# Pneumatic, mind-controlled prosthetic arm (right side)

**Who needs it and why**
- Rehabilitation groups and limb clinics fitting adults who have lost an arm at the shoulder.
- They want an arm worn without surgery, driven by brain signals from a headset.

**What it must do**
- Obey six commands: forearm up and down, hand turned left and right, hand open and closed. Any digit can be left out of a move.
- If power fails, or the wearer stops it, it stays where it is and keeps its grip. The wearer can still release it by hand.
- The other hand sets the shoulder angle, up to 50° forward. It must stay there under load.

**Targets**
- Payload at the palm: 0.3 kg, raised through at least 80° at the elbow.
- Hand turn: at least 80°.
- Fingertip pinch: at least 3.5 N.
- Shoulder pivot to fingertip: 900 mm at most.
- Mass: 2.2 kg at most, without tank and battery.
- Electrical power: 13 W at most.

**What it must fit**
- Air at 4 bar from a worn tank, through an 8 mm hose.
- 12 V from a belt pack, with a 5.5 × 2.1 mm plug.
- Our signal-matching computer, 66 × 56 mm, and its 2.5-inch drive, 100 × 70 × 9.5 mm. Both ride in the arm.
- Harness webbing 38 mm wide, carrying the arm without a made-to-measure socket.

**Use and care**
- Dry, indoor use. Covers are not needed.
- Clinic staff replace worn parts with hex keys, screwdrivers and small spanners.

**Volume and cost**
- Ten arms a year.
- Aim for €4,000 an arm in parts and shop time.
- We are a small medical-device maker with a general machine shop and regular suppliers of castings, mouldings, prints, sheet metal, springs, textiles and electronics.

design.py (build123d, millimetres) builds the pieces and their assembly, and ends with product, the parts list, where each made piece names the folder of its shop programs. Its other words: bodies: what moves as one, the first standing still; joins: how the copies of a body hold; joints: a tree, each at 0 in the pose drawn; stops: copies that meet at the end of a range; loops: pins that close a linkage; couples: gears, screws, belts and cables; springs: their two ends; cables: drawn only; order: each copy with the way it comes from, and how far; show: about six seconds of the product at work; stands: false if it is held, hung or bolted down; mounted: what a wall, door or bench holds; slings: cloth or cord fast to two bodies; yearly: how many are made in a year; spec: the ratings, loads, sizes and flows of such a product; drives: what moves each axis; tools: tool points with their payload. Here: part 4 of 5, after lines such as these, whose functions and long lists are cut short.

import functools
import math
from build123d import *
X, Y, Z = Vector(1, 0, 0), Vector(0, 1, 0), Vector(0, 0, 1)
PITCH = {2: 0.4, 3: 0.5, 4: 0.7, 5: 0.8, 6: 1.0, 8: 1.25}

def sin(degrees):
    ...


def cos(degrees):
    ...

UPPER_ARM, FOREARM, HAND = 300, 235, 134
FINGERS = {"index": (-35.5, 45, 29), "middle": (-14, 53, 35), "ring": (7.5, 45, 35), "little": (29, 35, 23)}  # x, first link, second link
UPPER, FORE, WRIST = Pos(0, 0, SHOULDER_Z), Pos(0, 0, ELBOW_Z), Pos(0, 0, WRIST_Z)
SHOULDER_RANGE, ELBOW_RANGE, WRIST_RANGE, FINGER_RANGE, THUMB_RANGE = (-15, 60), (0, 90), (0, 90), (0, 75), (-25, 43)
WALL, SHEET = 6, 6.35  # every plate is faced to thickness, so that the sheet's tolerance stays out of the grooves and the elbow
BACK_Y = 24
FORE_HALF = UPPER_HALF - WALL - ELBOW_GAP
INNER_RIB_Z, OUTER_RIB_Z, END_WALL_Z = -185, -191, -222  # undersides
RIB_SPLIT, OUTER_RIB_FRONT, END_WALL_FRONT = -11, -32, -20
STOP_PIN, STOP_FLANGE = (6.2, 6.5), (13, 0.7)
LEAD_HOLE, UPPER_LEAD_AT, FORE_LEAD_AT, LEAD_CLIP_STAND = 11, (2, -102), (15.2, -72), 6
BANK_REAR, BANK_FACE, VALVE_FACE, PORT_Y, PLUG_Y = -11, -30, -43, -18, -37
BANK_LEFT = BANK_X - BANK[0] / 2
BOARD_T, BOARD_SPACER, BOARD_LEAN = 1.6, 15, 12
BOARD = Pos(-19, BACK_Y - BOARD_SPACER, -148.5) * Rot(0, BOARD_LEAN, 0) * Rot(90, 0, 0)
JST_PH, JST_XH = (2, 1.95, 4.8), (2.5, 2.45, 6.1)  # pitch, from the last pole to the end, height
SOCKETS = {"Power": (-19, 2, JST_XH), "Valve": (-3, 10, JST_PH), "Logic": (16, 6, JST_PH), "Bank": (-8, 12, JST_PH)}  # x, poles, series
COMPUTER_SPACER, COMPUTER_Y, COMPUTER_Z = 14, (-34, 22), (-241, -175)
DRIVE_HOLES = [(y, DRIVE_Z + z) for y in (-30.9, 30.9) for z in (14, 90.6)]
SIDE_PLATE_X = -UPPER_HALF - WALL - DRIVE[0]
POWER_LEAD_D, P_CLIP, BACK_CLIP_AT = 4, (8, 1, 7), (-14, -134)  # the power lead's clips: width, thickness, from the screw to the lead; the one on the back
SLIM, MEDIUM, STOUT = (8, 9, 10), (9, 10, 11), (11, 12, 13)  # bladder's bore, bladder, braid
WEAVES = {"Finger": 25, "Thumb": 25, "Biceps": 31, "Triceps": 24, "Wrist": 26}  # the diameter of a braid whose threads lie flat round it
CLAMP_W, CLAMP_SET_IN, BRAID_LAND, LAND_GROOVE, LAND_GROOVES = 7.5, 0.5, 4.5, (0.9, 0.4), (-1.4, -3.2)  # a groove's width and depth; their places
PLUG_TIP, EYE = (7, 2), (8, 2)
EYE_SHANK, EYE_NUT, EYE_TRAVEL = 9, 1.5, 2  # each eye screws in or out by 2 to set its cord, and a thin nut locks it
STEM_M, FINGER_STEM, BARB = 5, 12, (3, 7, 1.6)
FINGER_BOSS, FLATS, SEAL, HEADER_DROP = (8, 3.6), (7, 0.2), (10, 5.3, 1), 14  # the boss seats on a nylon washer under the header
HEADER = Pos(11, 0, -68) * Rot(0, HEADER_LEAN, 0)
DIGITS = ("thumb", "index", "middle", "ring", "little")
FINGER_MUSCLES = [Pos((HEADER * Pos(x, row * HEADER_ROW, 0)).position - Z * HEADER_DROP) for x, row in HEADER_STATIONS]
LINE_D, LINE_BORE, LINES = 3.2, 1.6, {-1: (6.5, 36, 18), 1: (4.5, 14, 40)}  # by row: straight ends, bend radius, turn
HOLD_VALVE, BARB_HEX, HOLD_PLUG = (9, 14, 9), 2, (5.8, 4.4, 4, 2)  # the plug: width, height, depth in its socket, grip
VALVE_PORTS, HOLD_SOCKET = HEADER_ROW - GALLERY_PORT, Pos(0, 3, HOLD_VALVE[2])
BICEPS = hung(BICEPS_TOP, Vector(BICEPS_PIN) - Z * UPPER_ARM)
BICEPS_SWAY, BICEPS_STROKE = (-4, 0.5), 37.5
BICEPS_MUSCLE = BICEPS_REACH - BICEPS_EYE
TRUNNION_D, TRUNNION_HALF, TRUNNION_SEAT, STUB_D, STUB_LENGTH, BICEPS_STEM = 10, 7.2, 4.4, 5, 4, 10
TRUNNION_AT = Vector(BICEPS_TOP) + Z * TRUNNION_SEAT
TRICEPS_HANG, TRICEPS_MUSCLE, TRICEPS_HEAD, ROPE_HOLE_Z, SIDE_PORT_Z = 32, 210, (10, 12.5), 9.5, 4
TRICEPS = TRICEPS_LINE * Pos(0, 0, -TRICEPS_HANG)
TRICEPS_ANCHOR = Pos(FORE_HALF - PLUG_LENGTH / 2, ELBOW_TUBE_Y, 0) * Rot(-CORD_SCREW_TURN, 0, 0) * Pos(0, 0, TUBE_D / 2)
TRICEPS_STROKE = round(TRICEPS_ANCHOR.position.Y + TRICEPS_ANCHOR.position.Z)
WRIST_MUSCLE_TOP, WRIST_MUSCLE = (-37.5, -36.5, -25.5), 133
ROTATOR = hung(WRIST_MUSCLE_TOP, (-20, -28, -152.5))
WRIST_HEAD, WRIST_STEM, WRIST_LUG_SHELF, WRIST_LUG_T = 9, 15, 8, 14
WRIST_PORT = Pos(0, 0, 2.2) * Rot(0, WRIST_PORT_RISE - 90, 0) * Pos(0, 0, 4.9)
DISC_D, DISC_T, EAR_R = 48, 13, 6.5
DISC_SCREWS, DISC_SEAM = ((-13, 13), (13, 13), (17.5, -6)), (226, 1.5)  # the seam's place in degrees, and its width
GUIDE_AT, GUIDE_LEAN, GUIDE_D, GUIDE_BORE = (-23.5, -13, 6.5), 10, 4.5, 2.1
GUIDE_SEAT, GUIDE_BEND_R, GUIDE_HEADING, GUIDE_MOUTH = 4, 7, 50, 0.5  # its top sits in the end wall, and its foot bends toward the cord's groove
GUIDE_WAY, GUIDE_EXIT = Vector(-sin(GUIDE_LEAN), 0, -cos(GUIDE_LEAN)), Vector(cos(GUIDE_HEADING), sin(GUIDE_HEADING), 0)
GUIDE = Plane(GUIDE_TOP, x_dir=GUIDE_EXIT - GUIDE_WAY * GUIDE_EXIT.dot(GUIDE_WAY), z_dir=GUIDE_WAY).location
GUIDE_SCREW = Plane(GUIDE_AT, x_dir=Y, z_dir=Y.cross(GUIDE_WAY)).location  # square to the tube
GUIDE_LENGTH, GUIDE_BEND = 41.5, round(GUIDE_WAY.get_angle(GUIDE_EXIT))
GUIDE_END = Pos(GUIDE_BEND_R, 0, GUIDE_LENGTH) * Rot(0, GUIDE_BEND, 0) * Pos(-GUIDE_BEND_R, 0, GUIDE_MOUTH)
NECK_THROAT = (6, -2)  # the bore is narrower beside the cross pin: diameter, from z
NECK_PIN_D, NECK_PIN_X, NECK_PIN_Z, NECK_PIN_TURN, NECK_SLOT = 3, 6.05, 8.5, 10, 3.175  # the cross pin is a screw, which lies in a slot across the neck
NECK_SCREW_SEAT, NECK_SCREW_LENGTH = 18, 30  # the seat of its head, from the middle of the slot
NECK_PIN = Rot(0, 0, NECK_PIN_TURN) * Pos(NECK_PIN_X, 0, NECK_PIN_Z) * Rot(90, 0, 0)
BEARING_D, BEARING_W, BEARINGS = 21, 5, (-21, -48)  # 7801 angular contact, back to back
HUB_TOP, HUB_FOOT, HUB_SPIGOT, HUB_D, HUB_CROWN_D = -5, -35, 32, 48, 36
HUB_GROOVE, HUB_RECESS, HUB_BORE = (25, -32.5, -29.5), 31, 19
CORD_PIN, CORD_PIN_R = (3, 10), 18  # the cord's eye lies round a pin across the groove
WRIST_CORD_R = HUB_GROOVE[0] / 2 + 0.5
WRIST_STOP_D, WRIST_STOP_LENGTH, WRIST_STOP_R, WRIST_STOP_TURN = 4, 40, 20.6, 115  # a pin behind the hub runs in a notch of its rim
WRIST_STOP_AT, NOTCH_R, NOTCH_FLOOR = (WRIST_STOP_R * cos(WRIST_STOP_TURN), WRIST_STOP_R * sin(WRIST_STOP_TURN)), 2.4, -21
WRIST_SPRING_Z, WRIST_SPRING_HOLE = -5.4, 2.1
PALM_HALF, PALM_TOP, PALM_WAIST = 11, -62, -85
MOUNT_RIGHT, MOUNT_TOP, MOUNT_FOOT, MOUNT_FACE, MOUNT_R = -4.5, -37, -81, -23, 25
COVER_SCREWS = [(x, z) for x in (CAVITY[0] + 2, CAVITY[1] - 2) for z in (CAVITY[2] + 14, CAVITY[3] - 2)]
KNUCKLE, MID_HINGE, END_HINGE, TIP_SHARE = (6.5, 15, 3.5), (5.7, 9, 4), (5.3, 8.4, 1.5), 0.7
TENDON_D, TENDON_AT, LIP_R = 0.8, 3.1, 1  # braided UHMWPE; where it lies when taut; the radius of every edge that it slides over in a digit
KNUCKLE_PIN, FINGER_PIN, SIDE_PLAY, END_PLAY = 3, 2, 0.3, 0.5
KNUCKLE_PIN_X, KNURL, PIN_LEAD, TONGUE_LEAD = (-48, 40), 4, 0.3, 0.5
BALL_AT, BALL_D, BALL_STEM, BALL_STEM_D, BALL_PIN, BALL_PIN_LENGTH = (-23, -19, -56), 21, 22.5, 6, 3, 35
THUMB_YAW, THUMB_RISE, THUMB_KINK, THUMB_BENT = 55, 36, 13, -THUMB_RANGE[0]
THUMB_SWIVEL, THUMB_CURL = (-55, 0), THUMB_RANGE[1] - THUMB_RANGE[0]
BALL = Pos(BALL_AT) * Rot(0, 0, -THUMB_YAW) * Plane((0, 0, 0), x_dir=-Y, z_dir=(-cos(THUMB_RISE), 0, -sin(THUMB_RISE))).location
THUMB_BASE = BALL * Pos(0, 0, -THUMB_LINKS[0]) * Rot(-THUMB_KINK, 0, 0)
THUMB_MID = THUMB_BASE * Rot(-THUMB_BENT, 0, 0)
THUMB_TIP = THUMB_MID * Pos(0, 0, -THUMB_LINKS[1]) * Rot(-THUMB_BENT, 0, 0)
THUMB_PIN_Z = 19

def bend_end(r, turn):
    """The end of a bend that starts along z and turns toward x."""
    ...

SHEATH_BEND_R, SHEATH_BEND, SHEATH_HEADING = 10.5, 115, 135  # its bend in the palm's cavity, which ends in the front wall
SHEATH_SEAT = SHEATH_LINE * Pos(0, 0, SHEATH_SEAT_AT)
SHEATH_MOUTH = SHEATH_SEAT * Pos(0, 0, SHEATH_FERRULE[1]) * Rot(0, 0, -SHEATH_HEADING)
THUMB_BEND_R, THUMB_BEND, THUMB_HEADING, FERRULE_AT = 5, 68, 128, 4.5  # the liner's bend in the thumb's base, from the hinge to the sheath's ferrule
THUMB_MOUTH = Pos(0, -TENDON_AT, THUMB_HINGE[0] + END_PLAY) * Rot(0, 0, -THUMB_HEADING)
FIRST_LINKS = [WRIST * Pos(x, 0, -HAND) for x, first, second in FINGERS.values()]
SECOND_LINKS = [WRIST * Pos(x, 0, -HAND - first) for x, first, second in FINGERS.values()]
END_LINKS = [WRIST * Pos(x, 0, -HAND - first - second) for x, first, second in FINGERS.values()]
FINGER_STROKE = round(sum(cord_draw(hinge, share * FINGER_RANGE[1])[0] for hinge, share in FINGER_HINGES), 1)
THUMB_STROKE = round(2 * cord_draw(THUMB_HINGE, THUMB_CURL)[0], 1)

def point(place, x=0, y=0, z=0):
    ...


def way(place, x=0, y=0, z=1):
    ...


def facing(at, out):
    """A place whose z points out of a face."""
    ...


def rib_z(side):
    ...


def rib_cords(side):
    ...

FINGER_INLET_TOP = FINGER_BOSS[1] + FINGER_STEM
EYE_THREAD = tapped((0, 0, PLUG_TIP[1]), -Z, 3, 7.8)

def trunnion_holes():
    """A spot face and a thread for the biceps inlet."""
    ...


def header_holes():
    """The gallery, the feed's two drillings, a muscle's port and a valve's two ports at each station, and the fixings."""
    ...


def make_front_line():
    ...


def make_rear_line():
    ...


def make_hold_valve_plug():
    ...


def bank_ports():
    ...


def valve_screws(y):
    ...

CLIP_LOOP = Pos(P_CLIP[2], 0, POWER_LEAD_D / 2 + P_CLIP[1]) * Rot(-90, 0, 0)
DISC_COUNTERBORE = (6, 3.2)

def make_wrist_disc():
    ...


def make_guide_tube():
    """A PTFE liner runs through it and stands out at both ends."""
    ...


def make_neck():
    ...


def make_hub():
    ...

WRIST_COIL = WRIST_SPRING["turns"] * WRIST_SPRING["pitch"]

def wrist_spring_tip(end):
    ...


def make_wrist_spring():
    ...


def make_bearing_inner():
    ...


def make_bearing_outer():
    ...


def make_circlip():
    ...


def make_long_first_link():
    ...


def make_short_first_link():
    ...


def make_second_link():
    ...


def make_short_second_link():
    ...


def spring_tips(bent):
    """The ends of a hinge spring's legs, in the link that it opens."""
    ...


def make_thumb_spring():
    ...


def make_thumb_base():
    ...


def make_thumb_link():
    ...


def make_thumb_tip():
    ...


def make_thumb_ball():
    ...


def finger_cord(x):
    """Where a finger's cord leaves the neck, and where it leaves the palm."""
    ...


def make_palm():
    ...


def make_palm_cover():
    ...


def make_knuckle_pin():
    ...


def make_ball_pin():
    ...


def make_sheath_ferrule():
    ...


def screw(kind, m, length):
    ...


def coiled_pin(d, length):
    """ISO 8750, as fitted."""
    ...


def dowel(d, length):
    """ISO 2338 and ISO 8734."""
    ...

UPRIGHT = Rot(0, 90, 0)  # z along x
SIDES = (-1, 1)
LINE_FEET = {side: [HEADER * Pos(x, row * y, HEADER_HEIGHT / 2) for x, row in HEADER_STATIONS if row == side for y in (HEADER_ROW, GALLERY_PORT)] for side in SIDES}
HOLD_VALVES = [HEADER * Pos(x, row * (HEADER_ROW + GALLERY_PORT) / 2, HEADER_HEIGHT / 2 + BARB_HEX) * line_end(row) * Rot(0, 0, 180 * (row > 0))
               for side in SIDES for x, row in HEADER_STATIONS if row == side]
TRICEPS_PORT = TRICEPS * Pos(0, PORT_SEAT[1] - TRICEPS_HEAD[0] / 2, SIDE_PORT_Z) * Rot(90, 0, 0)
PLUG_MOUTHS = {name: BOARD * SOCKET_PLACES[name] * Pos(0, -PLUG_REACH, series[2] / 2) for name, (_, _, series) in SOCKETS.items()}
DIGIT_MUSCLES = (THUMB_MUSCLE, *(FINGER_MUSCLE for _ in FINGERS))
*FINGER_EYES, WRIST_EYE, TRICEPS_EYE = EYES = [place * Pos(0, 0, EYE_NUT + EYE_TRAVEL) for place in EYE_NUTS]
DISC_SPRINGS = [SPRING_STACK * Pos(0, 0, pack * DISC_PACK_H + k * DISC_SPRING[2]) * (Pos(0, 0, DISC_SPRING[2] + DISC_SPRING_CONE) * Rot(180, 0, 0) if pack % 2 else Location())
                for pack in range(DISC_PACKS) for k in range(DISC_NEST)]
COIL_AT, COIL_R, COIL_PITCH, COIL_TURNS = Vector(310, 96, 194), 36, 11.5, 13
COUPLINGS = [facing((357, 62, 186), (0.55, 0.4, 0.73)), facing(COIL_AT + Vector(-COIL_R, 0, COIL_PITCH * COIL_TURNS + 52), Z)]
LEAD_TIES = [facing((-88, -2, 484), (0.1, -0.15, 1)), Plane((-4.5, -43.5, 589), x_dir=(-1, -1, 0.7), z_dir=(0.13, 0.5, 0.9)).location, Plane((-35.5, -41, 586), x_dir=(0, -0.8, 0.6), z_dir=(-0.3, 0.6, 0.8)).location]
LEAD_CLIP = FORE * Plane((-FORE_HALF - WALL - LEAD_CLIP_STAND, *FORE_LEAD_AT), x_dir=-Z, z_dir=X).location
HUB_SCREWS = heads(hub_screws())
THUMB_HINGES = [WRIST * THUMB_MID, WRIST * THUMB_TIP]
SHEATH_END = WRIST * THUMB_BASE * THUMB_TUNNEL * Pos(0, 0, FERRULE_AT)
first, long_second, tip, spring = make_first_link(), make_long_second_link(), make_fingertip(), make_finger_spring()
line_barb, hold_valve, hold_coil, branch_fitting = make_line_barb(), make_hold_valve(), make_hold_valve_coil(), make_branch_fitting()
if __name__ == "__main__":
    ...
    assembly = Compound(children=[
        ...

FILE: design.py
        *[FORE * place * line_barb for place in LINE_FEET[-1] + LINE_FEET[1]],  # Line barb
        *[FORE * place * Pos(0, 0, BARB_HEX) * make_front_line() for place in LINE_FEET[-1]],  # Front line
        *[FORE * place * Pos(0, 0, BARB_HEX) * make_rear_line() for place in LINE_FEET[1]],  # Rear line
        *[FORE * place * hold_valve for place in HOLD_VALVES],  # Hold valve
        *[FORE * place * hold_coil for place in HOLD_VALVES],  # Hold valve coil
        *[FORE * place * HOLD_SOCKET * make_hold_valve_plug() for place in HOLD_VALVES],  # Hold valve plug
        WRIST * make_wrist_disc(),  # Wrist disc-1
        *[WRIST * facing((x, y, DISC_COUNTERBORE[1]), -Z) * screw("ISO4762", 3, 16) for x, y in DISC_SCREWS],  # Disc screw
        WRIST * GUIDE * make_guide_tube(),  # Guide tube-1
        WRIST * GUIDE_SCREW * Pos(0, 0, GUIDE_D / 2 + 8) * screw("ISO4762", 3, 8),  # Guide screw-1
        WRIST * Pos(*WRIST_STOP_AT, NOTCH_FLOOR + 0.5) * dowel(WRIST_STOP_D, WRIST_STOP_LENGTH),  # Wrist stop pin-1
        WRIST * NECK_PIN * Pos(0, 0, NECK_SCREW_SEAT) * screw("ISO4762", 3, NECK_SCREW_LENGTH),  # Neck screw-1
        WRIST * Rot(0, 0, NECK_PIN_TURN) * make_neck(),  # Neck-1
        *[WRIST * Pos(0, 0, z) * make_bearing_inner() for z in BEARINGS],  # Bearing inner ring
        *[WRIST * Pos(0, 0, z) * make_bearing_outer() for z in BEARINGS],  # Bearing outer ring
        WRIST * Pos(0, 0, BEARINGS[1] - 1.05) * make_circlip(),  # Circlip-1
        WRIST * Pos(0, 0, WRIST_SPRING_Z - WRIST_COIL / 2) * make_wrist_spring(),  # Wrist spring-1
        WRIST * make_hub(),  # Hub-1
        WRIST * Pos(CORD_PIN_R, 0, HUB_FOOT) * dowel(*CORD_PIN),  # Cord pin-1
        WRIST * make_palm(),  # Palm-1
        *[WRIST * place * screw("ISO10642", 3, 12) for place in HUB_SCREWS],  # Hub screw
        WRIST * make_palm_cover(),  # Palm cover-1
        *[WRIST * facing((x, PALM_HALF, z), Y) * screw("TAPPING", 2.2, 6.5) for x, z in COVER_SCREWS],  # Cover screw
        *[place * make_sheath_ferrule() for place in (SHEATH_END, WRIST * SHEATH_SEAT)],  # Sheath ferrule
        WRIST * Pos(sum(KNUCKLE_PIN_X) / 2, 0, -HAND) * UPRIGHT * make_knuckle_pin(),  # Knuckle pin-1
        *[place * first for place in FIRST_LINKS[::2]],  # First link
        FIRST_LINKS[1] * make_long_first_link(),  # Long first link-1
        FIRST_LINKS[3] * make_short_first_link(),  # Short first link-1
        SECOND_LINKS[0] * make_second_link(),  # Second link-1
        *[place * long_second for place in SECOND_LINKS[1:3]],  # Long second link
        SECOND_LINKS[3] * make_short_second_link(),  # Short second link-1
        *[place * tip for place in END_LINKS],  # Fingertip
        *[place * spring for place in FIRST_LINKS + SECOND_LINKS + END_LINKS],  # Finger spring
        *[place * Pos(-7, 0, 0) * UPRIGHT * coiled_pin(FINGER_PIN, 14) for place in (*SECOND_LINKS, *THUMB_HINGES, WRIST * BALL * Pos(0, 0, -THUMB_PIN_Z))],  # Long pin
        *[place * Pos(-6, 0, 0) * UPRIGHT * coiled_pin(FINGER_PIN, 12) for place in END_LINKS],  # Short pin
        WRIST * BALL * make_thumb_ball(),  # Thumb ball-1
        WRIST * facing((*BALL_AT[:2], MOUNT_TOP - BALL_PIN_LENGTH / 2), -Z) * make_ball_pin(),  # Ball pin-1
        WRIST * facing((BALL_AT[0] - BALL_D / 2 - 8, *BALL_AT[1:]), -X) * screw("ISO7045", 4, 8),  # Ball clamp screw-1
        WRIST * THUMB_BASE * make_thumb_base(),  # Thumb base-1
        WRIST * THUMB_MID * make_thumb_link(),  # Thumb link-1
        WRIST * THUMB_TIP * make_thumb_tip(),  # Thumb tip-1
        *[place * make_thumb_spring() for place in THUMB_HINGES],  # Thumb spring
    ])


# ---- The product
def made(name, material, finish, **more):
    return {name: {"folder": name.lower().replace(" ", "_"), "material": material, "finish": finish, **more}}


def bought(name, what, material=None, finish=None, grams=None, **more):
    return {name: {"bought": what, **{k: v for k, v in dict(material=material, finish=finish, grams=grams).items() if v}, **more}}


def thread(m, start, end, male=False):
    return {"male": male, "d": m, "pitch": PITCH[m], "from": Vector(start), "to": Vector(end)}


def threads_of(holes):
    return [thread(h["tap"], h["at"], h["at"] + h["along"] * h["tap_depth"]) for h in holes if "tap" in h]


def copies(name, *numbers):
    return [f"{name}-{n}" for n in numbers or [1]]


def all_of(name, count):
    return copies(name, *range(1, count + 1))


def ones(*names):
    return [f"{name}-1" for name in names]


def put(names, source=None, travel=30, **more):
    return {"put": [names] if isinstance(names, str) else names, **({"from": Vector(source), "travel": travel} if source is not None else {}), **more}


def group(name, *steps):
    return {"group": name, "steps": list(steps)}


GREY, WHITE, BLACK, BLUE, RED, YELLOW = (f"{colour} plastic" for colour in ("#4b4e58", "#f1efe8", "#17171a", "#1b8fd6", "#b3202c", "#e8c21c"))
ALUMINIUM, STAINLESS, BRASS, BLACKENED = "aluminium 6061-T6", "stainless steel 303", "brass C360", "blackened steel"
COMPUTER, HOLD = "single-board computer 66 x 56 with VGA, LAN, SATA and Bluetooth, 5 V 4 W", "miniature 2/2 normally closed bidirectional solenoid valve, manual override, 12 V 0.5 W"
BEARING = "angular contact ball bearing 7801, 12 x 21 x 5, 25 degrees"
FIRST_NAMES = ["First link-1", "Long first link-1", "First link-2", "Short first link-1"]
SECOND_NAMES = ["Second link-1", "Long second link-1", "Long second link-2", "Short second link-1"]
LINE_NAMES = all_of("Front line", 6) + all_of("Rear line", 4)
MUSCLE_SIZES = {"Finger": SLIM, "Thumb": SLIM, "Biceps": MEDIUM, "Triceps": STOUT, "Wrist": STOUT}
LOOMS = {"Valve": "Valve loom", "Logic": "Logic loom", "Bank": "Bank loom", "Stop": "Stop lead"}
POLES = {**{name: poles for name, (_, poles, _) in SOCKETS.items()}, "Stop": 2}
MALE_M5 = [thread(5, (0, 0, 0), (0, 0, -4), True)]

PIECES = {
    **made("Saddle", "aluminium 5052-H32", "black paint"), **made("Saddle pad", "foam", "black foam"), **made("Friction washer", "phenolic laminate", "#5a3a22 plastic"),
    **made("Shoulder bolt", "aluminium 7075-T6", "aluminium"),
    **made("Strap anchor", "PA12", "#6b5f4e plastic"), **made("Cap gusset", "fabric", "black fabric"), **made("Cap front", "fabric", "black fabric"), **made("Cap rear", "fabric", "black fabric"),
    **{k: v for name in ("Upper outer wall", "Upper inner wall", "Upper back", "Forearm outer wall", "Forearm inner wall", "Forearm back", "Outer rib", "Inner rib") for k, v in made(name, "ABS", GREY).items()},
    **made("End wall", ALUMINIUM, "#4b4e58 anodised aluminium"),
    **made("Shoulder tube", ALUMINIUM, "aluminium"), **made("Elbow tube", ALUMINIUM, "aluminium"), **made("Tube plug", "acetal (POM)", BLACK), **made("Elbow plug", "acetal (POM)", BLACK),
    **made("Elbow pin", ALUMINIUM, "#55555a anodised aluminium"),
    **made("Stop pin", STAINLESS, "stainless steel", threads=[thread(4, (0, 0, 0), (0, 0, STOP_PIN[1]))]), **made("Driver board", "FR4", RED), **made("Side plate", "acrylic", "clear"),
    **made("Biceps bracket", ALUMINIUM, "aluminium"), **made("Biceps trunnion", ALUMINIUM, "aluminium", threads=threads_of(trunnion_holes())),
    **made("Biceps fork", "PA12", WHITE), **made("Wrist lug", "PA12", "#b9bec6 plastic"),
    **made("Header", "acetal (POM)", WHITE, threads=threads_of(header_holes())),
    **made("Finger inlet", ALUMINIUM, "aluminium", threads=[thread(STEM_M, (0, 0, FINGER_INLET_TOP), (0, 0, FINGER_BOSS[1] + 1.5), True)]),
    **made("Biceps inlet", BRASS, "brass", threads=[thread(STEM_M, (0, 0, BICEPS_STEM), (0, 0, 1.5), True)]),
    **made("Wrist inlet", ALUMINIUM, "aluminium", threads=[thread(STEM_M, (0, 0, WRIST_HEAD + WRIST_STEM), (0, 0, WRIST_HEAD + 1.5), True)]), **made("Triceps inlet", ALUMINIUM, "aluminium"),
    **made("Finger plug", ALUMINIUM, "#2a66b0 anodised aluminium", threads=threads_of([EYE_THREAD])), **made("Stout plug", ALUMINIUM, "aluminium", threads=threads_of([EYE_THREAD])),
    **made("Biceps plug", ALUMINIUM, "aluminium"),
    **made("Ferrule", "aluminium 6061-T4", "aluminium", set=True), **made("Biceps ferrule", "aluminium 6061-T4", "aluminium", set=True),
    **made("Wrist disc", "acetal (POM)", WHITE), **made("Guide tube", "stainless steel 420", "stainless steel"), **made("Neck", "aluminium 7075-T6", "aluminium"), **made("Hub", "acetal (POM)", WHITE),
    **made("Wrist spring", "spring steel", "steel", flexible=True), **made("Finger spring", "spring steel", BLACKENED, flexible=True), **made("Thumb spring", "spring steel", BLACKENED, flexible=True),
    **{k: v for name in ("Palm", "First link", "Long first link", "Short first link", "Second link", "Long second link", "Short second link", "Fingertip", "Thumb base", "Thumb link", "Thumb tip") for k, v in made(name, "PA12", WHITE).items()},
    **made("Palm cover", "acetal (POM)", WHITE), **made("Knuckle pin", STAINLESS, "stainless steel"), **made("Ball pin", STAINLESS, "stainless steel"), **made("Thumb ball", "aluminium 7075-T6", "polished aluminium"),
    **{k: v for name, size in MUSCLE_SIZES.items() for k, v in {
        **bought(f"{name} bladder", f"latex tube {size[1]} x {size[0]}, cut to length", "rubber NR", "#c9a25a rubber"),
        **bought(f"{name} braid", f"braided PET sleeving that opens to {0.9 * WEAVES[name]:.0f} mm, cut to length", "PET", "#1d1d21 plastic", flexible=True)}.items()},
    **bought("Slim clamp", "mini hose clamp 10-12", "stainless steel 304", "stainless steel", 3), **bought("Stout clamp", "mini hose clamp 12-14", "stainless steel 304", "stainless steel", 4),
    **bought("Screw eye", "closed screw eye M3, brass-plated steel", "steel C45", "brass", threads=[thread(3, (0, 0, 0), (0, 0, -EYE_SHANK), True)]),
    **bought("Rope loop", "wire rope 1.5 mm, spliced to a loop", "stainless steel 304", "#2b2b2e steel", flexible=True),
    **bought("Line barb", "hose barb M3 with gasket, for 1.6 mm tube", BRASS, "nickel", threads=[thread(3, (0, 0, 0), (0, 0, -3.5), True)]),
    **bought("Tube barb", "hose barb M3 with gasket, for 2.5 mm tube", BRASS, "nickel", threads=[thread(3, (0, 0, 0), (0, 0, -3.5), True)]),
    **{k: v for row in ("Front", "Rear") for k, v in bought(f"{row} line", "polyurethane hose 3.2 x 1.6, cut to length", "TPU", YELLOW, tube=LINE_D).items()},
    **bought("Hold valve", HOLD, "PBT-GF30", "#3aa5d8 plastic", 2.5), **bought("Hold valve coil", HOLD, "PBT-GF30", "#cf2030 plastic", 1.5),
    **bought("Hold valve plug", "two-pole keyed valve plug, 2 mm pitch", "PA6", "#3aa5d8 plastic"),
    **bought("Valve base", "manifold base, four stations, M5 ports", "PBT-GF30", "#e9e6dc plastic", 70,
             threads=[*(thread(5, at, Vector(at) + X * 6) for at in bank_ports()), *(thread(2, at, at + Y * 7.5) for at in valve_screws(BANK_FACE))]),
    **bought("Valve", "3/3 closed-centre solenoid valve with manual vent, 1 mm orifices, two coils 12 V 1 W, 7 bar", "PBT-GF30", WHITE, 22),
    **bought("Valve plug", "three-pole valve plug with moulded lead", "PVC", BLACK, 2),
    **bought("Branch fitting", "push-in fitting M5 with sealing ring, for 4 mm tube", BRASS, "nickel", 3, threads=MALE_M5), **bought("Supply fitting", "push-in fitting M5 with sealing ring, for 6 mm tube", BRASS, "nickel", 4, threads=MALE_M5),
    **bought("Silencer", "exhaust throttle silencer M5", "HDPE", "#d9b12a plastic", 2, threads=MALE_M5), **bought("Hose coupling", "quick coupling, 6 mm tube to 8 mm hose", BRASS, "nickel", 9),
    **bought("Hose tie", "cable tie 2.5 mm", "PA6", WHITE, flexible=True), **bought("Lead tie", "cable tie 2.5 mm", "PA6", WHITE, flexible=True), **bought("Lead clip", "cable tie 2.5 mm on a self-adhesive foot", "PA6", RED, flexible=True),
    **bought("Tube tie", "cable tie 4.8 mm", "PA6", "#b9bec6 plastic", flexible=True), **bought("Loom tie", "cable tie 4.8 mm", "PA6", WHITE, flexible=True),
    **bought("Computer", COMPUTER, "FR4", "#1f5c3a plastic", 28),
    **bought("Computer heat sink", COMPUTER, ALUMINIUM, "black paint", 14), **bought("Computer header", COMPUTER, "PA6", BLACK, 1), **bought("Computer drive socket", COMPUTER, "PA6", BLACK, 1),
    **bought("Video socket", COMPUTER, "steel DC01", "#e4e6e8 zinc steel", 7), **bought("Video insert", COMPUTER, "PBT-GF30", "#2f6fc4 plastic", 1), **bought("Network socket", COMPUTER, "steel DC01", "#e4e6e8 zinc steel", 4),
    **bought("Drive", "2.5-inch solid-state drive, 5 V 1 W", ALUMINIUM, "aluminium", 50, threads=[thread(3, (SIDE_PLATE_X, y, z), (SIDE_PLATE_X + 4.5, y, z)) for y, z in DRIVE_HOLES]),
    **bought("Drive plug", "SATA data and power plug with lead", "PVC", BLACK, 3),
    **{k: v for name in LOOMS for k, v in bought(f"{name} socket", f"JST PH header, {POLES[name]} poles, 2 A", "PA6", "#ece4dc plastic").items()},
    **{k: v for name, loom in LOOMS.items() for k, v in bought(f"{loom} plug", f"JST PH keyed plug with strain relief, {POLES[name]} poles, 2 A", "PA6", "#e6cfd2 plastic").items()},
    **bought("Power socket", "JST XH header, 2 poles, 3 A", "PA6", "#ece4dc plastic"), **bought("Power lead plug", "JST XH keyed plug with strain relief, 2 poles, 3 A", "PA6", "#e6cfd2 plastic"),
    **bought("Power jack", "JACK 5.5x2.1"), **bought("Power plug", "angled DC plug 5.5 x 2.1, 12 V 3 A", "PVC", BLACK, 4), **bought("Pack plug", "DC plug 5.5 x 2.1, 12 V 3 A, for the belt pack", "PVC", BLACK, 4),
    **bought("Power clip", "nylon P-clip for 4 mm cable", "PA6", BLACK),
    **bought("Stop switch", "latching push-button switch, normally closed, M10 x 1, 24 V 2 A", "PA6", RED, 3, threads=[{**thread(8, (0, 0, 0), (0, 0, -9), True), "d": 10, "pitch": 1}]),
    **{k: v for name, m, length in (("Bank", 4, BACK_Y - BANK_REAR), ("Board", 3, BOARD_SPACER), ("Computer", 3, COMPUTER_SPACER)) for k, v in bought(f"{name} spacer", f"threaded hexagon spacer M{m} x {length}", ALUMINIUM, "aluminium", threads=[thread(m, (0, 0, 0), (0, 0, length))]).items()},
    **bought("Plate spacer", "nylon spacer 5 x 3.2 x 9.5", "PA6", BLACK), **bought("Stop sleeve", "rubber sleeve 8 x 6 x 5", "rubber NBR", "black rubber"),
    **bought("Stop buffer", "rubber cord 8 mm, 90 Shore A, cut to length", "rubber NBR", "black rubber"),
    **bought("Disc spring", "disc spring 18 x 8.2 x 0.8", "spring steel", BLACKENED), **bought("Shoulder bush", "polymer plain bush 8 x 10 x 10", "PA6", BLACK), **bought("Elbow bush", "polymer flanged bush 8 x 10 x 10", "PA6", BLACK),
    **bought("Bearing inner ring", BEARING, "bearing steel 100Cr6", "steel", 2.4), **bought("Bearing outer ring", BEARING, "bearing steel 100Cr6", "steel", 3.9),
    **bought("Wrist stop pin", "hardened dowel pin ISO 8734 4x40", "bearing steel 100Cr6", "steel"), **bought("Circlip", "circlip DIN 471 12 x 1", "spring steel", BLACKENED, flexible=True),
    **{k: v for name, m, length in (("Gallery", 8, 6), ("Feed", 5, 10))
       for k, v in bought(f"{name} plug", f"blanking plug M{m} x {length}, precoated with thread sealant", "stainless steel 304", "stainless steel", threads=[thread(m, (0, 0, 0), (0, 0, -length), True)]).items()},
    **bought("Cord eyelet", "flanged ceramic yarn eyelet 4 x 1.4 x 3.5", "ceramic", "#55555a plastic", 0.2), **bought("Sheath ferrule", "cable end ferrule 6 mm", "PA6", BLACK),
    **bought("Chest strap", "webbing 38 mm, cut to length", "fabric", "#2c2b2b fabric"), **bought("Back strap", "webbing 38 mm with a hook-and-loop tail, cut to length", "fabric", "#2c2b2b fabric"),
    **bought("Buckle", "side-release buckle for 38 mm webbing", "acetal (POM)", BLACK, 12), **bought("Cap tab", "hook-and-loop strap 16 mm", "fabric", "#38383c fabric"),
    **{name: {"bought": size} for size, names in {
        "ISO7380 M5x8": ["Shoulder screw"], "ISO7040 M8": ["Shoulder nut"], "ISO7089 M8": ["Nut washer"], "ISO7380 M4x10": ["Anchor screw"], "ISO7380 M4x12": ["Strap screw"], "ISO7089 M4": ["Strap washer"], "ISO7089 M5": ["Elbow washer", "Shoulder washer"],
        "ISO10642 M3x12": ["Upper wall screw", "Forearm wall screw", "Rib screw", "Board foot screw", "Computer foot screw", "Hub screw"], "ISO10642 M4x12": ["Bank foot screw", "Lug screw"], "ISO10642 M4x16": ["Header screw"], "INSERT M4x6": ["Insert"],
        "ISO7045 M3x6": ["Board screw", "Computer screw", "Clip screw"], "ISO7045 M3x8": ["Cord screw"], "ISO7045 M3x12": ["Bracket screw"], "ISO7045 M4x8": ["Ball clamp screw"], "ISO4762 M3x16": ["Disc screw"], "ISO4762 M3x30": ["Neck screw"], "ISO7040 M5": ["Inlet nut"],
        "ISO7045 M2x16": ["Valve screw"], "ISO7089 M3": ["Plate washer", "Bracket washer"], "ISO4035 M3": ["Eye nut"], "ISO2338 4x16": ["Biceps pin"], "ISO2338 3x10": ["Cord pin"],
        "TAPPING 2.2x6.5": ["Cover screw"], "NYLON M5": ["Sealing washer"]}.items() for name in names},
    **{k: v for name, size in {"Long pin": "2x14", "Short pin": "2x12"}.items() for k, v in bought(name, f"coiled spring pin ISO 8750 {size}", "stainless spring steel 301", "stainless steel").items()},
    **{name: {"bought": size, "finish": BLACKENED} for name, size in {
        "Bank screw": "ISO4762 M4x25", "Plate screw": "ISO7045 M3x18", "Drive screw": "ISO7045 M3x5", "Guide screw": "ISO4762 M3x8", "Elbow screw": "ISO7380 M5x10", "Stop screw": "ISO7380 M4x12"}.items()},
}

# Each muscle: its place, length, the link that holds it, and its inlet, bladder, braid, plug, upper clamp, lower clamp, and the number of its eye.
SLEEVES = [ones("Thumb bladder", "Thumb braid"), *zip(all_of("Finger bladder", 4), all_of("Finger braid", 4))]

MUSCLES = {
    **{f"{digit} muscle": (FORE * place, length, "forearm", f"Finger inlet-{n}", *sleeves, f"Finger plug-{n}", f"Ferrule-{n}", f"Ferrule-{n + 5}", n)
       for n, (digit, place, length, sleeves) in enumerate(zip(DIGITS, FINGER_MUSCLES, DIGIT_MUSCLES, SLEEVES), 1)},
    "wrist muscle": (FORE * ROTATOR, WRIST_MUSCLE, "forearm", *ones("Wrist inlet", "Wrist bladder", "Wrist braid"), "Stout plug-2", "Stout clamp-3", "Stout clamp-4", 6),
    "triceps": (UPPER * TRICEPS, TRICEPS_MUSCLE, "upper arm", *ones("Triceps inlet", "Triceps bladder", "Triceps braid", "Stout plug", "Stout clamp"), "Stout clamp-2", 7),
    "biceps end": (UPPER * BICEPS, BICEPS_MUSCLE, "biceps", *ones("Biceps inlet", "Biceps bladder", "Biceps braid", "Biceps plug", "Slim clamp", "Biceps ferrule"), None),
}

# Each sprung hinge of the hand: its place, its parent and its own body, the two links, the spring and the pin.
HINGES = {}
for k, finger in enumerate(FINGERS):
    HINGES[f"{finger} knuckle"] = (FIRST_LINKS[k], "hand", f"{finger} first link", "Palm-1", FIRST_NAMES[k], f"Finger spring-{k + 1}", None)
    HINGES[f"{finger} middle hinge"] = (SECOND_LINKS[k], f"{finger} first link", f"{finger} second link", FIRST_NAMES[k], SECOND_NAMES[k], f"Finger spring-{k + 5}", f"Long pin-{k + 1}")
    HINGES[f"{finger} end hinge"] = (END_LINKS[k], f"{finger} second link", f"{finger} tip", SECOND_NAMES[k], f"Fingertip-{k + 1}", f"Finger spring-{k + 9}", f"Short pin-{k + 1}")
HINGES["thumb knuckle"] = (THUMB_HINGES[0], "thumb base", "thumb link", "Thumb base-1", "Thumb link-1", "Thumb spring-1", "Long pin-5")
HINGES["thumb end hinge"] = (THUMB_HINGES[1], "thumb link", "thumb tip", "Thumb link-1", "Thumb tip-1", "Thumb spring-2", "Long pin-6")

BODIES = {
    "harness": [*ones("Saddle", "Saddle pad", "Pack plug"), "Power clip-2", "Clip screw-2"],
    "upper arm": [*ones("Upper outer wall", "Upper inner wall", "Upper back", "Shoulder tube", "Cap tab", "Valve base", "Supply fitting", "Silencer", "Driver board", "Power socket", "Valve socket", "Logic socket", "Bank socket", "Stop socket",
                        "Power lead plug", "Valve loom plug", "Logic loom plug", "Bank loom plug", "Stop lead plug", "Power jack", "Power plug", "Power clip", "Clip screw", "Stop switch", "Computer", "Computer heat sink", "Computer header", "Computer drive socket",
                        "Video socket", "Video insert", "Network socket", "Loom tie", "Drive", "Drive plug", "Side plate", "Biceps bracket", "Rope loop", "Tube barb", "Elbow pin"),
                  *(c for name, count in {"Upper wall screw": 6, "Tube plug": 2, "Shoulder bush": 2, "Tube tie": 2, "Bank spacer": 2, "Bank foot screw": 2, "Valve": 4, "Valve plug": 4, "Bank screw": 2, "Branch fitting": 4,
                                          "Valve screw": 16, "Hose tie": 2, "Lead tie": 3, "Board spacer": 3, "Board foot screw": 3, "Board screw": 3, "Computer spacer": 4, "Computer foot screw": 4, "Computer screw": 4, "Drive screw": 4, "Plate spacer": 3,
                                          "Plate washer": 3, "Plate screw": 3, "Bracket washer": 3, "Bracket screw": 3, "Elbow washer": 2, "Elbow screw": 2, "Stop screw": 2, "Stop pin": 2, "Stop sleeve": 2}.items() for c in all_of(name, count))],
    "forearm": [*ones("Forearm outer wall", "Forearm inner wall", "Forearm back", "Outer rib", "Inner rib", "End wall", "Elbow tube", "Cord screw", "Biceps fork", "Biceps pin", "Wrist lug", "Inlet nut", "Header", "Gallery plug", "Feed plug",
                      "Wrist disc", "Guide tube", "Guide screw", "Wrist stop pin", "Neck screw", "Neck", "Circlip", "Lead clip"), *copies("Insert", 5, 6, 7, 8, 9), "Branch fitting-5", "Tube barb-2",
                *(c for name, count in {"Forearm wall screw": 14, "Rib screw": 3, "Elbow bush": 2, "Lug screw": 5, "Header screw": 3, "Line barb": 10, "Front line": 6, "Rear line": 4, "Hold valve": 5, "Hold valve coil": 5,
                                        "Hold valve plug": 5, "Elbow plug": 2, "Stop buffer": 4, "Cord eyelet": 6, "Sealing washer": 5, "Disc screw": 3, "Bearing inner ring": 2}.items() for c in all_of(name, count))],
    "hand": [*ones("Palm", "Hub", "Wrist spring", "Cord pin", "Palm cover", "Knuckle pin", "Ball pin", "Ball clamp screw"), "Insert-10", "Sheath ferrule-2", *all_of("Bearing outer ring", 2), *all_of("Hub screw", 2), *all_of("Cover screw", 4)],
    "biceps": ["Biceps trunnion-1"],
    "thumb base": ["Thumb base-1", "Thumb ball-1", "Long pin-7", "Sheath ferrule-1"],
}
# Screws into metal are set with threadlocker, which is not listed
JOINS = [
    ["Saddle pad-1", "Saddle-1", "glue"], ["Cap gusset-1", "Strap anchor-1", "glue"], ["Cap front-1", "Cap gusset-1", "sew"], ["Cap rear-1", "Cap gusset-1", "sew"],
    ["Cap tab-1", "Cap front-1", "sew"], ["Cap tab-1", "Shoulder tube-1", "tie"], ["Chest strap-1", "Buckle-1", "sew"], ["Back strap-1", "Buckle-1", "tie"],
    *([f"Tube plug-{n}", other, "press"] for n, wall_ in enumerate(ones("Upper outer wall", "Upper inner wall"), 1) for other in ("Shoulder tube-1", wall_, f"Shoulder bush-{n}")),
    *(join for n, wall_ in enumerate(ones("Forearm outer wall", "Forearm inner wall"), 1) for join in (
        [f"Elbow plug-{n}", "Elbow tube-1", "press"], [f"Elbow bush-{n}", wall_, "press"], [f"Elbow bush-{n}", f"Elbow plug-{n}", "press"], *([buffer, wall_, "glue"] for buffer in copies("Stop buffer", 2 * n - 1, 2 * n)))),
    *([tie, "Shoulder tube-1", "tie"] for tie in all_of("Tube tie", 2)), *([f"Stop sleeve-{n}", f"Stop pin-{n}", "press"] for n in (1, 2)),
    *([f"Valve plug-{n}", f"Valve-{n}", "press"] for n in (1, 2, 3, 4)), ["Power plug-1", "Power jack-1", "press"], ["Drive plug-1", "Drive-1", "press"], *(["Loom tie-1", other, "glue"] for other in ones("Valve base", "Video socket")),
    *([f"{name} socket-1", "Driver board-1", "solder"] for name in POLES),
    *([f"{name} plug-1", f"{name.split()[0]} socket-1", "press"] for name in ("Power lead", *LOOMS.values())), *(list(pair) + ["press"] for pair in zip(all_of("Hold valve plug", 5), all_of("Hold valve", 5))),
    ["Rope loop-1", "Shoulder tube-1", "tie"], ["Rope loop-1", "Triceps inlet-1", "linked"], ["Biceps pin-1", "Biceps fork-1", "press"],
    *([part, "Computer-1", "solder"] for part in ones("Computer header", "Computer drive socket", "Video socket", "Network socket")), ["Computer heat sink-1", "Computer-1", "glue"], ["Video insert-1", "Video socket-1", "press"],
    *([line_, other, "press"] for n, line_ in enumerate(LINE_NAMES, 1) for other in (f"Line barb-{n}", f"Hold valve-{(n + 1) // 2}")),
    *(j for n in (1, 2) for j in ([f"Bearing inner ring-{n}", "Neck-1", "press"], [f"Bearing outer ring-{n}", "Hub-1", "press"])), ["Circlip-1", "Neck-1", "snap"],
    *([insert_, host, "press"] for insert_, host in zip(all_of("Insert", 10), ones(*4 * ["Strap anchor"], *2 * ["Wrist lug"], *3 * ["Biceps fork"], "Palm"))),
    *([eyelet_, "Outer rib-1" if n <= len(rib_cords(-1)) else "Inner rib-1", "glue"] for n, eyelet_ in enumerate(all_of("Cord eyelet", 6), 1)),
    ["Wrist stop pin-1", "End wall-1", "press"], ["Cord pin-1", "Hub-1", "press"],
    ["Sheath ferrule-1", "Thumb base-1", "glue"], ["Sheath ferrule-2", "Palm-1", "glue"], ["Lead clip-1", "Forearm outer wall-1", "glue"], ["Knuckle pin-1", "Palm-1", "press"], ["Ball pin-1", "Palm-1", "press"], ["Long pin-7", "Thumb base-1", "press"],
]
JOINTS = [
    {"name": "shoulder", "type": "hinge", "on": "harness", "moves": "upper arm", "at": point(UPPER), "axis": -X, "range": SHOULDER_RANGE, "holds_by": ["Friction washer-2", "Upper inner wall-1"]},
    {"name": "elbow", "type": "hinge", "on": "upper arm", "moves": "forearm", "at": point(FORE), "axis": -X, "range": ELBOW_RANGE},
    {"name": "wrist", "type": "hinge", "on": "forearm", "moves": "hand", "at": point(WRIST, z=HUB_FOOT), "axis": Z, "range": WRIST_RANGE},
    {"name": "thumb swivel", "type": "hinge", "on": "hand", "moves": "thumb base", "at": point(WRIST * BALL), "axis": Z, "range": THUMB_SWIVEL, "holds_by": ["Ball clamp screw-1", "Thumb ball-1"]},
    {"name": "biceps sway", "type": "hinge", "on": "upper arm", "moves": "biceps", "at": point(UPPER, *TRUNNION_AT), "axis": X, "range": BICEPS_SWAY},
]
SPRINGS = [{"copy": "Wrist spring-1", **{key: [body, point(WRIST * Pos(0, 0, WRIST_SPRING_Z - WRIST_COIL / 2), *wrist_spring_tip(end))] for key, body, end in (("from", "forearm", 1), ("to", "hand", -1))}}]
SLINGS, COUPLES = [[cloth, "harness", "upper arm"] for cloth in ones("Cap front", "Cap tab")], []

for name, (place, parent, body, parent_link, own_link, spring_, pin) in HINGES.items():
    thumb = name.startswith("thumb")
    share = TIP_SHARE if own_link.startswith("Fingertip") else 1
    BODIES[body] = [own_link, spring_]
    JOINTS.append({"name": name, "type": "hinge", "on": parent, "moves": body, "at": point(place), "axis": way(place, -1, 0, 0), "range": THUMB_RANGE if thumb else [share * end for end in FINGER_RANGE]})
    SPRINGS.append({"copy": spring_, **{key: [end, point(place, *tip_)] for key, end, tip_ in zip(("from", "to"), (parent, body), spring_tips(THUMB_BENT * thumb))}})
    if pin:
        BODIES[parent].append(pin)
        JOINS.append([pin, parent_link, "press"])
        if not name.endswith("knuckle"):
            COUPLES.append({"follows": name, "drive": f"{name.split()[0]} knuckle", "ratio": share, "cable": True})

# How far each muscle's free end moves, in mm a degree of the joint that its cord turns.
STROKES = {**{f"{finger} muscle": (f"{finger} knuckle", FINGER_STROKE / FINGER_RANGE[1], FINGER_RANGE) for finger in FINGERS},
           "thumb muscle": ("thumb knuckle", THUMB_STROKE / THUMB_CURL, THUMB_RANGE),
           "wrist muscle": ("wrist", math.radians(WRIST_CORD_R), WRIST_RANGE)}
MUSCLE_STEPS = {}
for name, (place, length, holder, inlet_, bladder_, braid_, plug_, upper_clamp, lower_clamp, eye_) in MUSCLES.items():
    up = way(place)
    BODIES[holder] += [inlet_, upper_clamp]
    BODIES[name] = [plug_, lower_clamp, bladder_, braid_, *([f"Screw eye-{eye_}", f"Eye nut-{eye_}"] if eye_ else [])]
    JOINS += [[soft, end, "press"] for soft in (bladder_, braid_) for end in (inlet_, plug_)]
    JOINS += [[clamp, braid_, "clamp" if "clamp" in clamp else "crimp"] for clamp in (upper_clamp, lower_clamp)]
    SLINGS += [[soft, holder, name] for soft in (bladder_, braid_)]
    SPRINGS += [{"copy": soft, "from": [holder, point(place, z=-start)], "to": [name, point(place, z=start - length)]} for soft, start in ((bladder_, BRAID_LAND), (braid_, 0))]
    if name in STROKES:
        joint, ratio, ends = STROKES[name]
        JOINTS.append({"name": name, "type": "slide", "on": holder, "moves": name, "at": point(place, z=-CLAMP_W / 2), "axis": up, "range": sorted(ratio * e for e in ends)})
        COUPLES.append({"follows": name, "drive": joint, "ratio": ratio, "cable": True})
    eye_steps = [group(f"{name} eye", put(f"Screw eye-{eye_}"), put(f"Eye nut-{eye_}", up, 10)), put(f"@{name} eye", -up, 8)] if eye_ else []
    MUSCLE_STEPS[name] = group(name, put(inlet_), put(bladder_, -up, 10), put(plug_, -up, 12), put(braid_, in_place="opened"), put(upper_clamp, up), put(lower_clamp, -up), *eye_steps)
# Without air the triceps hangs at its full length, and its cord is slack by the stroke that the bent elbow takes up.
JOINTS.append({"name": "triceps", "type": "slide", "on": "upper arm", "moves": "triceps", "at": point(UPPER * TRICEPS, z=-CLAMP_W / 2), "axis": way(TRICEPS), "range": (0, TRICEPS_STROKE), "holds_by": "load"})
JOINTS.append({"name": "biceps", "type": "slide", "on": "biceps", "moves": "biceps end", "at": point(UPPER * BICEPS, z=-CLAMP_W / 2), "axis": Z, "range": (0, BICEPS_STROKE)})


def finger_steps(k, finger):
    """A finger is built from its tip up, each spring in its link before the link goes into its fork."""
    names = [f"{finger} {hinge}" for hinge in ("end hinge", "middle hinge", "knuckle")]
    steps = [put(HINGES[names[0]][4]), put(HINGES[names[0]][5], Z, 20)]
    for below, above in zip(names, names[1:]):
        steps += [put(HINGES[above][4], Z, 25), put(HINGES[below][6], X, 16), put(HINGES[above][5], Z, 20)]
    return group(finger, *steps)


def screws_in(names, places, frame=Location(), travel=20):
    return [put(name, way(frame * place), travel) for name, place in zip(names, places)]


HEADER_UP = way(HEADER)
HOLD_PLUG_WAYS = ([Y * 45], [Y * -45], [Y * -45], [Z * 7, Y * 35], [Z * 4.5, Y * 35])
ORDER = [
    *MUSCLE_STEPS.values(),
    *(finger_steps(k, finger) for k, finger in enumerate(FINGERS)),
    group("thumb", put("Thumb tip-1"), put("Thumb spring-2", way(THUMB_TIP), 20), put("Thumb link-1", way(THUMB_MID), 25), put("Long pin-6", way(THUMB_MID, 1, 0, 0), 18),
          put("Thumb spring-1", way(THUMB_MID), 20), put("Thumb base-1", way(THUMB_BASE), 25), put("Long pin-5", way(THUMB_MID, 1, 0, 0), 18), put("Sheath ferrule-1", way(SHEATH_END), 10)),
    # The neck is pressed in while the hub's lower seat is empty, with a tube behind the upper bearing's inner ring.
    # The lower bearing is then pressed on by both rings at once, with the neck's top and the hub's rim backed.
    group("hub", put("Hub-1"), put(["Bearing outer ring-1", "Bearing inner ring-1"], Z), put("Wrist spring-1", Z), put("Neck-1", Z, 50),
          put(["Bearing outer ring-2", "Bearing inner ring-2"], -Z), put("Circlip-1", -Z, 10), put("Cord pin-1", -Z, 25)),
    group("hand", put("Palm-1"), *(put(f"@{finger}", -Z) for finger in FINGERS), put("Knuckle pin-1", -X, 95),
          put("Thumb ball-1", -Y), put("Ball pin-1", Z, 40), put("Insert-10", -X, 10), put("Ball clamp screw-1", -X, 12), put("@hub", Z), *screws_in(all_of("Hub screw", 2), HUB_SCREWS),
          put("@thumb", way(BALL, z=-1)), put("Long pin-7", way(BALL, 1, 0, 0), 20), put("Sheath ferrule-2", path=[way(SHEATH_SEAT) * 11, Z * -6, Y * 20]), put("Palm cover-1", Y, 10), put(all_of("Cover screw", 4), Y, 10)),
    group("wrist disc", put("Wrist disc-1"), put("End wall-1", Z, 10), put(all_of("Disc screw", 3), -Z, 20), put("Guide tube-1", GUIDE_WAY, 20), put("Guide screw-1", way(GUIDE_SCREW), 10), put("Wrist stop pin-1", Z, 45)),
    group("outer rib", put("Outer rib-1"), put(all_of("Cord eyelet", 2), -Z, 10)), group("inner rib", put("Inner rib-1"), put(copies("Cord eyelet", 3, 4, 5, 6), -Z, 10)),
    group("header", put("Header-1"), put("Gallery plug-1", way(HEADER, 1, 0, 0), 10), put("Feed plug-1", Y, 10), *(put(barb_, HEADER_UP, 10) for barb_ in all_of("Line barb", 10)), put("Branch fitting-5", HEADER_UP, 10),
          put(all_of("Sealing washer", 5), -Z, 5), *(put(f"@{digit} muscle", -Z, 15) for digit in DIGITS), put(LINE_NAMES, HEADER_UP, 40),
          *(put([f"Hold valve-{n}", f"Hold valve coil-{n}"], way(place), 8) for n, place in enumerate(HOLD_VALVES, 1))),
    group("shoulder tube", put("Shoulder tube-1"), put("Cap tab-1", -X), put("Tube tie-1", in_place="tied"), put("Tube tie-2", in_place="tied"), put("Tube plug-1", -X, 10), put("Tube plug-2", X, 10)),
    group("elbow tube", put("Elbow tube-1"), put("Elbow plug-1", -X, 10), put("Elbow plug-2", X, 10), put("Cord screw-1", way(TRICEPS_ANCHOR), 10)),
    group("forearm outer side", put("Wrist lug-1"), put(copies("Insert", 5, 6), -X, 10), put("@wrist muscle", way(ROTATOR, z=-1), 25), put("Inlet nut-1", way(ROTATOR), 15), put("Tube barb-2", way(ROTATOR * WRIST_PORT), 10),
          put("Forearm outer wall-1", -X), put(copies("Lug screw", 1, 2), -X, 20), put(copies("Stop buffer", 1, 2), -X, 10)),
    group("forearm inner side", put("Biceps fork-1"), put(copies("Insert", 7, 8, 9), X, 10), put("Forearm inner wall-1", X), put(copies("Lug screw", 3, 4, 5), X, 20), put(copies("Stop buffer", 3, 4), X, 10),
          put("@elbow tube", -X, 10), put("Elbow bush-2", X, 12), put("Forearm wall screw-14", X, 15)),
    *(group(f"stop {n}", put(f"Stop pin-{n}"), put(f"Stop sleeve-{n}", X * -s, 8)) for n, s in enumerate(SIDES, 1)),
    group("forearm", put("Forearm back-1"), put("@outer rib", -Y), put("@inner rib", -Y, 60), put(all_of("Rib screw", 3), Y, 15), put("@header", -Y, 70), put(all_of("Header screw", 3), Y, 20),
          put("@wrist disc", -Y, 60), put("@forearm inner side", X, 100), put(copies("Forearm wall screw", *range(8, 14)), X, 15), put("@forearm outer side", -X, 50), put("Elbow bush-1", -X, 12),
          put(all_of("Forearm wall screw", 7), -X, 15), *(put(f"Hold valve plug-{n}", path=[way(place) * 5, *onward]) for n, (place, onward) in enumerate(zip(HOLD_VALVES, HOLD_PLUG_WAYS), 1)),
          put("@stop 1", -X, 10), put("@stop 2", X, 10), put("@hand", -Z, 50), put("Neck screw-1", way(NECK_PIN), 40)),
    group("driver board", put("Driver board-1"), put(ones(*(f"{name} socket" for name in POLES)), -Y, 10)),
    group("upper back", put("Upper back-1"), put(all_of("Bank spacer", 2) + all_of("Board spacer", 3), -Y, 10), put(all_of("Bank foot screw", 2) + all_of("Board foot screw", 3), Y, 15),
          put("@driver board", -Y), put(all_of("Board screw", 3), -Y, 10),
          *(put(f"{name} plug-1", way(BOARD, 0, -1, 0), 8) for name in ("Power lead", "Valve loom", "Logic loom")), put("Bank loom plug-1", way(BOARD, 0, 1, 0), 8), put("Stop lead plug-1", -Y, 10)),
    group("drive", put("Side plate-1"), put("Drive-1", X, 10), put(all_of("Drive screw", 4), -X, 8), put("Drive plug-1", -Z, 20)),
    group("upper outer side", put("Upper outer wall-1"), put(all_of("Computer spacer", 4), X, 10), put(all_of("Computer foot screw", 4), -X, 15),
          put(ones("Computer", "Computer heat sink", "Computer header", "Computer drive socket", "Video socket", "Video insert", "Network socket"), X), put(all_of("Computer screw", 4), X, 20), put("Stop switch-1", -X, 25)),
    group("upper inner side", put("Biceps trunnion-1"), put("@biceps end", way(BICEPS, z=-1), 20), put("Biceps bracket-1", path=[(-5, 0, 0), (0, 20, 0)]), put("Upper inner wall-1", X, 10),
          put(all_of("Bracket washer", 3), X, 5), put(all_of("Bracket screw", 3), X, 15), put("@shoulder tube", -X, 10)),
    put("@upper back"), put("@upper outer side", -X, 60), put(all_of("Upper wall screw", 3), -X, 15), put("@upper inner side", X, 110), put(copies("Upper wall screw", 4, 5, 6), X, 15),
    put("Shoulder bush-1", -X, 12), put("Shoulder bush-2", X, 12), put(all_of("Plate spacer", 3), -X, 10), put("@drive", -X, 15), put(all_of("Plate washer", 3), -X, 5), put(all_of("Plate screw", 3), -X, 20),
    put("@triceps", path=[(-4, 0, 0), (0, -70, 0)]), put("Tube barb-1", way(TRICEPS_PORT), 10), put("Rope loop-1", in_place="tied"),
    put("Valve base-1", -Y, 40), put(all_of("Bank screw", 2), -Y, 30), *(put(valve_, -Y, 15) for valve_ in all_of("Valve", 4)), put(all_of("Valve screw", 16), -Y, 20),
    put(["Supply fitting-1", *all_of("Branch fitting", 4), "Silencer-1"], -X, 20), put(all_of("Valve plug", 4), -X, 10),
    put("Loom tie-1", -Y, 10), put("Power jack-1", Y, 25), put("Power plug-1", Y, 15), put("Power clip-1", Y, 10), put("Clip screw-1", Y, 10),
    put("@forearm", path=[(0, 2, 0), (0, 0, -80)]), put("Elbow pin-1", X, 110), put("Biceps pin-1", X, 35),
    *(step for n, s in enumerate(SIDES, 1) for step in (put(f"Elbow washer-{n}", X * s, 5), put(f"Elbow screw-{n}", X * s, 12), put(f"Stop screw-{n}", X * s, 15))),
    put("Friction washer-1", -X, 5), put("Friction washer-2", X, 5),
    group("straps", put("Buckle-1"), put("Chest strap-1", -Y, 15), put("Back strap-1", in_place="threaded")),
    group("saddle", put("Strap anchor-1"), put(copies("Insert", 1, 2), -Z, 10), put(copies("Insert", 3, 4), Z, 10), put("Saddle-1", -Z, 10), put(all_of("Anchor screw", 2), -Z, 12), put("@straps", Z, 10),
          put(all_of("Strap washer", 2), Z, 5), put(all_of("Strap screw", 2), Z, 15), put("Power clip-2", -X, 10), put("Clip screw-2", -X, 10)),
    group("shoulder bolt", put("Shoulder bolt-1"), put("Shoulder washer-1", X, 5), put("Shoulder screw-1", X, 12)),
    put("@saddle", Z, 90), put("@shoulder bolt", X, 130), *(put(spring_, -X, 18) for spring_ in all_of("Disc spring", len(DISC_SPRINGS))), put("Nut washer-1", -X, 14), put("Shoulder nut-1", -X, 14), put("Saddle pad-1", X, 15),
    put("Cap gusset-1", (-0.4, 0, 0.9), 40), put("Cap front-1", -Y, 20), put("Cap rear-1", Y, 20),
    *(put(tie, in_place="tied") for tie in (*all_of("Hose tie", 2), *all_of("Lead tie", 3), "Lead clip-1")), put([*all_of("Hose coupling", 2), "Pack plug-1"], Y, 30),
]


def run(d, finish, *stops):
    """A cable through stops (body, point) or (body, point, direction)."""
    spots = [Vector(stop[1]) for stop in stops]
    legs = [(b - a).normalized() for a, b in zip(spots, spots[1:])]
    return {"d": d, "finish": finish, "through": [[stop[0], spot, Vector(stop[2] if len(stop) > 2 else legs[max(k - 1, 0)] + legs[min(k, len(legs) - 1)]).normalized()] for k, (stop, spot) in enumerate(zip(stops, spots))]}


def on(body, *spots, frame=Location()):
    return [(body, point(frame, *spot)) for spot in spots]


def down_from(body, place, *spot):
    return body, point(place, *spot), way(place, z=-1)


def port(k):
    return "upper arm", point(UPPER, BANK_LEFT - 12.5, PORT_Y, bank_ports()[k][2]), -X


def into_plug(name, shift=0):
    return "upper arm", point(UPPER * PLUG_MOUTHS[name], shift), way(PLUG_MOUTHS[name], 0, 1, 0)


def out_of_plug(name, shift=0):
    body, at, inward = into_plug(name, shift)
    return body, at, -inward


def clipped(body, clip):
    """Up through a clip's loop."""
    return [(body, point(clip * CLIP_LOOP, z=s * P_CLIP[0] / 2), way(clip * CLIP_LOOP, z=-1)) for s in (1, -1)]


def tendon(k):
    """From a finger muscle's eye through the rib and the neck."""
    x, y, _ = point(FINGER_MUSCLES[k])
    rib_top, lane = rib_z(1 if x > RIB_SPLIT else -1) + WALL, (0.9 * (k - 2), 0.9 if k % 2 else -0.9)
    return [(f"{DIGITS[k]} muscle", point(FINGER_EYES[k], z=EYE[0] - 1), -Z), down_from("forearm", FORE, x, y, rib_top - WALL),
            *on("forearm", (x * 0.8, y * 0.8, rib_top - WALL - 8), (x * 0.25, y * 0.25, END_WALL_Z + WALL), frame=FORE), *(down_from("forearm", WRIST, *lane, z) for z in (DISC_T - 3, NECK_THROAT[1] - 4))]


def across_palm(x):
    start, mouth = finger_cord(x)
    return [("hand", point(WRIST, *(start + (mouth - start) * share)), mouth - start) for share in (0.02, 0.97)]


def round_bend(body, place, r, turns, sense=1):
    return [(body, point(place * bend_end(r, turn)), way(place * bend_end(r, turn), z=sense)) for turn in turns]


def through_links(*hinges, knot):
    """Past each hinge on its palm side, to the last link."""
    stops = []
    for name, (r, _, bridge) in hinges:
        place, parent, body = HINGES[name][:3]
        stops += [down_from(parent, place * Rot(THUMB_BENT * name.startswith("thumb"), 0, 0), 0, -TENDON_AT, r + END_PLAY), down_from(body, place, 0, -TENDON_AT, -bridge)]
    return [*stops, down_from(body, place, 0, -TENDON_AT, knot)]


def on_circle(body, place, r, turns, z=0, sense=1):
    return [(body, point(place, r * cos(t), r * sin(t), z), way(place, -sin(t), cos(t), 0) * sense) for t in turns]


def hold_lead(k, core):
    """One core of a hold valve's twin lead, on a contact of its own: out of the upper arm, round the elbow, and in through the forearm's outer wall."""
    place, lane = FORE * HOLD_VALVES[k] * HOLD_SOCKET * Pos(core, 0, HOLD_PLUG[3]), k + core / 4
    u, v = 2.8 * cos(72 * lane), 2.8 * sin(72 * lane)
    return run(1.5, LEAD, out_of_plug("Valve", JST_PH[0] * (2 * lane - 4)),
               *on("upper arm", (-28 + lane, -6, 616), (-37, -22 + lane / 2, 614), (-41, -25 + lane / 2, 590), (-41, -29, 562), (-52, -39, 546 - lane), (-76 + lane, -26, 522)),
               ("upper arm", point(LEAD_TIES[0], u, v), way(LEAD_TIES[0], z=-1)), ("forearm", (-76 + 2 * lane, 8, 428 + 2 * lane), (0.8, 0.1, -1)),
               *(("forearm", point(FORE, x, FORE_LEAD_AT[0] + u, FORE_LEAD_AT[1] + v), X) for x in (point(LEAD_CLIP).X, -FORE_HALF)),
               *on("forearm", (-32, 15 + u, 423), (-30, 15 + u, 444), point(place, z=4) + Vector(-3, 5, 0)), down_from("forearm", place, 0, 0, 0))


CORD, WRIST_CORD, LEAD = "#d8d8d0 plastic", "#4f86b8 plastic", "#c4c4c2 plastic"
# The yellow sheath is a steel coil round a PTFE liner. It bows forward, with length to spare for the thumb's swivel.
SHEATH = [("hand", point(WRIST * SHEATH_SEAT, z=1), way(SHEATH_SEAT)), *round_bend("hand", WRIST * SHEATH_MOUTH, SHEATH_BEND_R, (0, SHEATH_BEND / 2, SHEATH_BEND)),
          *on("hand", (-12, -27.5, -78.5), (-4, -30.5, -71), (-1, -30, -62.5), frame=WRIST), *(down_from("thumb base", SHEATH_END, 0, 0, z) for z in (8, 1))]
THUMB_LINER = round_bend("thumb base", WRIST * THUMB_BASE * THUMB_MOUTH, THUMB_BEND_R, (THUMB_BEND, THUMB_BEND / 4), -1)
LINER = [("forearm", point(WRIST * place, z=z), way(place)) for place, z in ((GUIDE, -GUIDE_SEAT), (GUIDE, GUIDE_LENGTH), (GUIDE * GUIDE_END, -GUIDE_MOUTH), (GUIDE * GUIDE_END, 1))]
WRIST_CORD_Z = sum(HUB_GROOVE[1:]) / 2
# Air: 4 bar from the pocket tank's regulator, through the coiled hose and the yellow tube to the valve bank. Valve 1 feeds the triceps, 2 the biceps,
#   3 the wrist muscle and 4 the header, each by a blue tube; the header feeds the five finger muscles through their hold valves.
#   One coil of a valve fills its muscle and the other vents it; with neither it is shut, so the elbow, the wrist and the grip stay where they are,
#   with no air used and no way back from the exhaust. A hold valve is shut without current, and is switched on only while its digit is filled or vented,
#   so each digit moves alone and then keeps its own air.
# 12 V, 1.1 A at most, from the belt pack: grey lead, jack, red lead, J1, fuse.
# 12 V valve rail, 0.55 A with four coils and five hold valves on: through the stop switch on J4 (orange and yellow leads). The switch, or a flat pack,
#   shuts all nine valves: no air passes from one muscle to another, and the arm stands still and keeps its hold.
#   Each valve's manual vent lets its muscle down; for a digit, its hold valve's override is pressed with it.
#   Two shift registers set the switches: Q1 to Q8 for the bank's eight coils (83 mA each; J5, three cores to a valve), Q9 to Q13 for the five hold valves (42 mA each; J2, two cores to a valve).
#   Each lead has a plug at its valve that passes the holes in the walls.
# 5 V, 1 A, from the 2 A converter on the driver board: J3 and the loom to the computer, which returns data, clock, latch and enable; the drive hangs on the red SATA lead.
# The headset is the only sensor, and reaches the computer by radio.
CABLES = [
    run(6, YELLOW, port(0), *on("upper arm", (-80, -17, 740), (-100, -12, 721), (-131, 0, 691)), *on("harness", (-161, 15, 627), (-175, 28, 517), (-174, 38, 377), (-156, 45, 245), (-108, 48, 129), (-44, 48, 69), (41, 48, 51), (141, 48, 62), (252, 48, 106), (322, 50, 151)),
        ("harness", point(COUPLINGS[0], z=-9), way(COUPLINGS[0]))),
    run(8, "#1458b8 plastic", ("harness", point(COUPLINGS[0], z=9), way(COUPLINGS[0])), ("harness", (358, 108, 205), (-0.55, 0.83, -0.1)),
        *(stop for k in range(1, 4 * COIL_TURNS + 2) for stop in on_circle("harness", Pos(COIL_AT), COIL_R, [90 * k], COIL_PITCH * k / 4)), ("harness", point(COUPLINGS[1], z=-4), Z)),
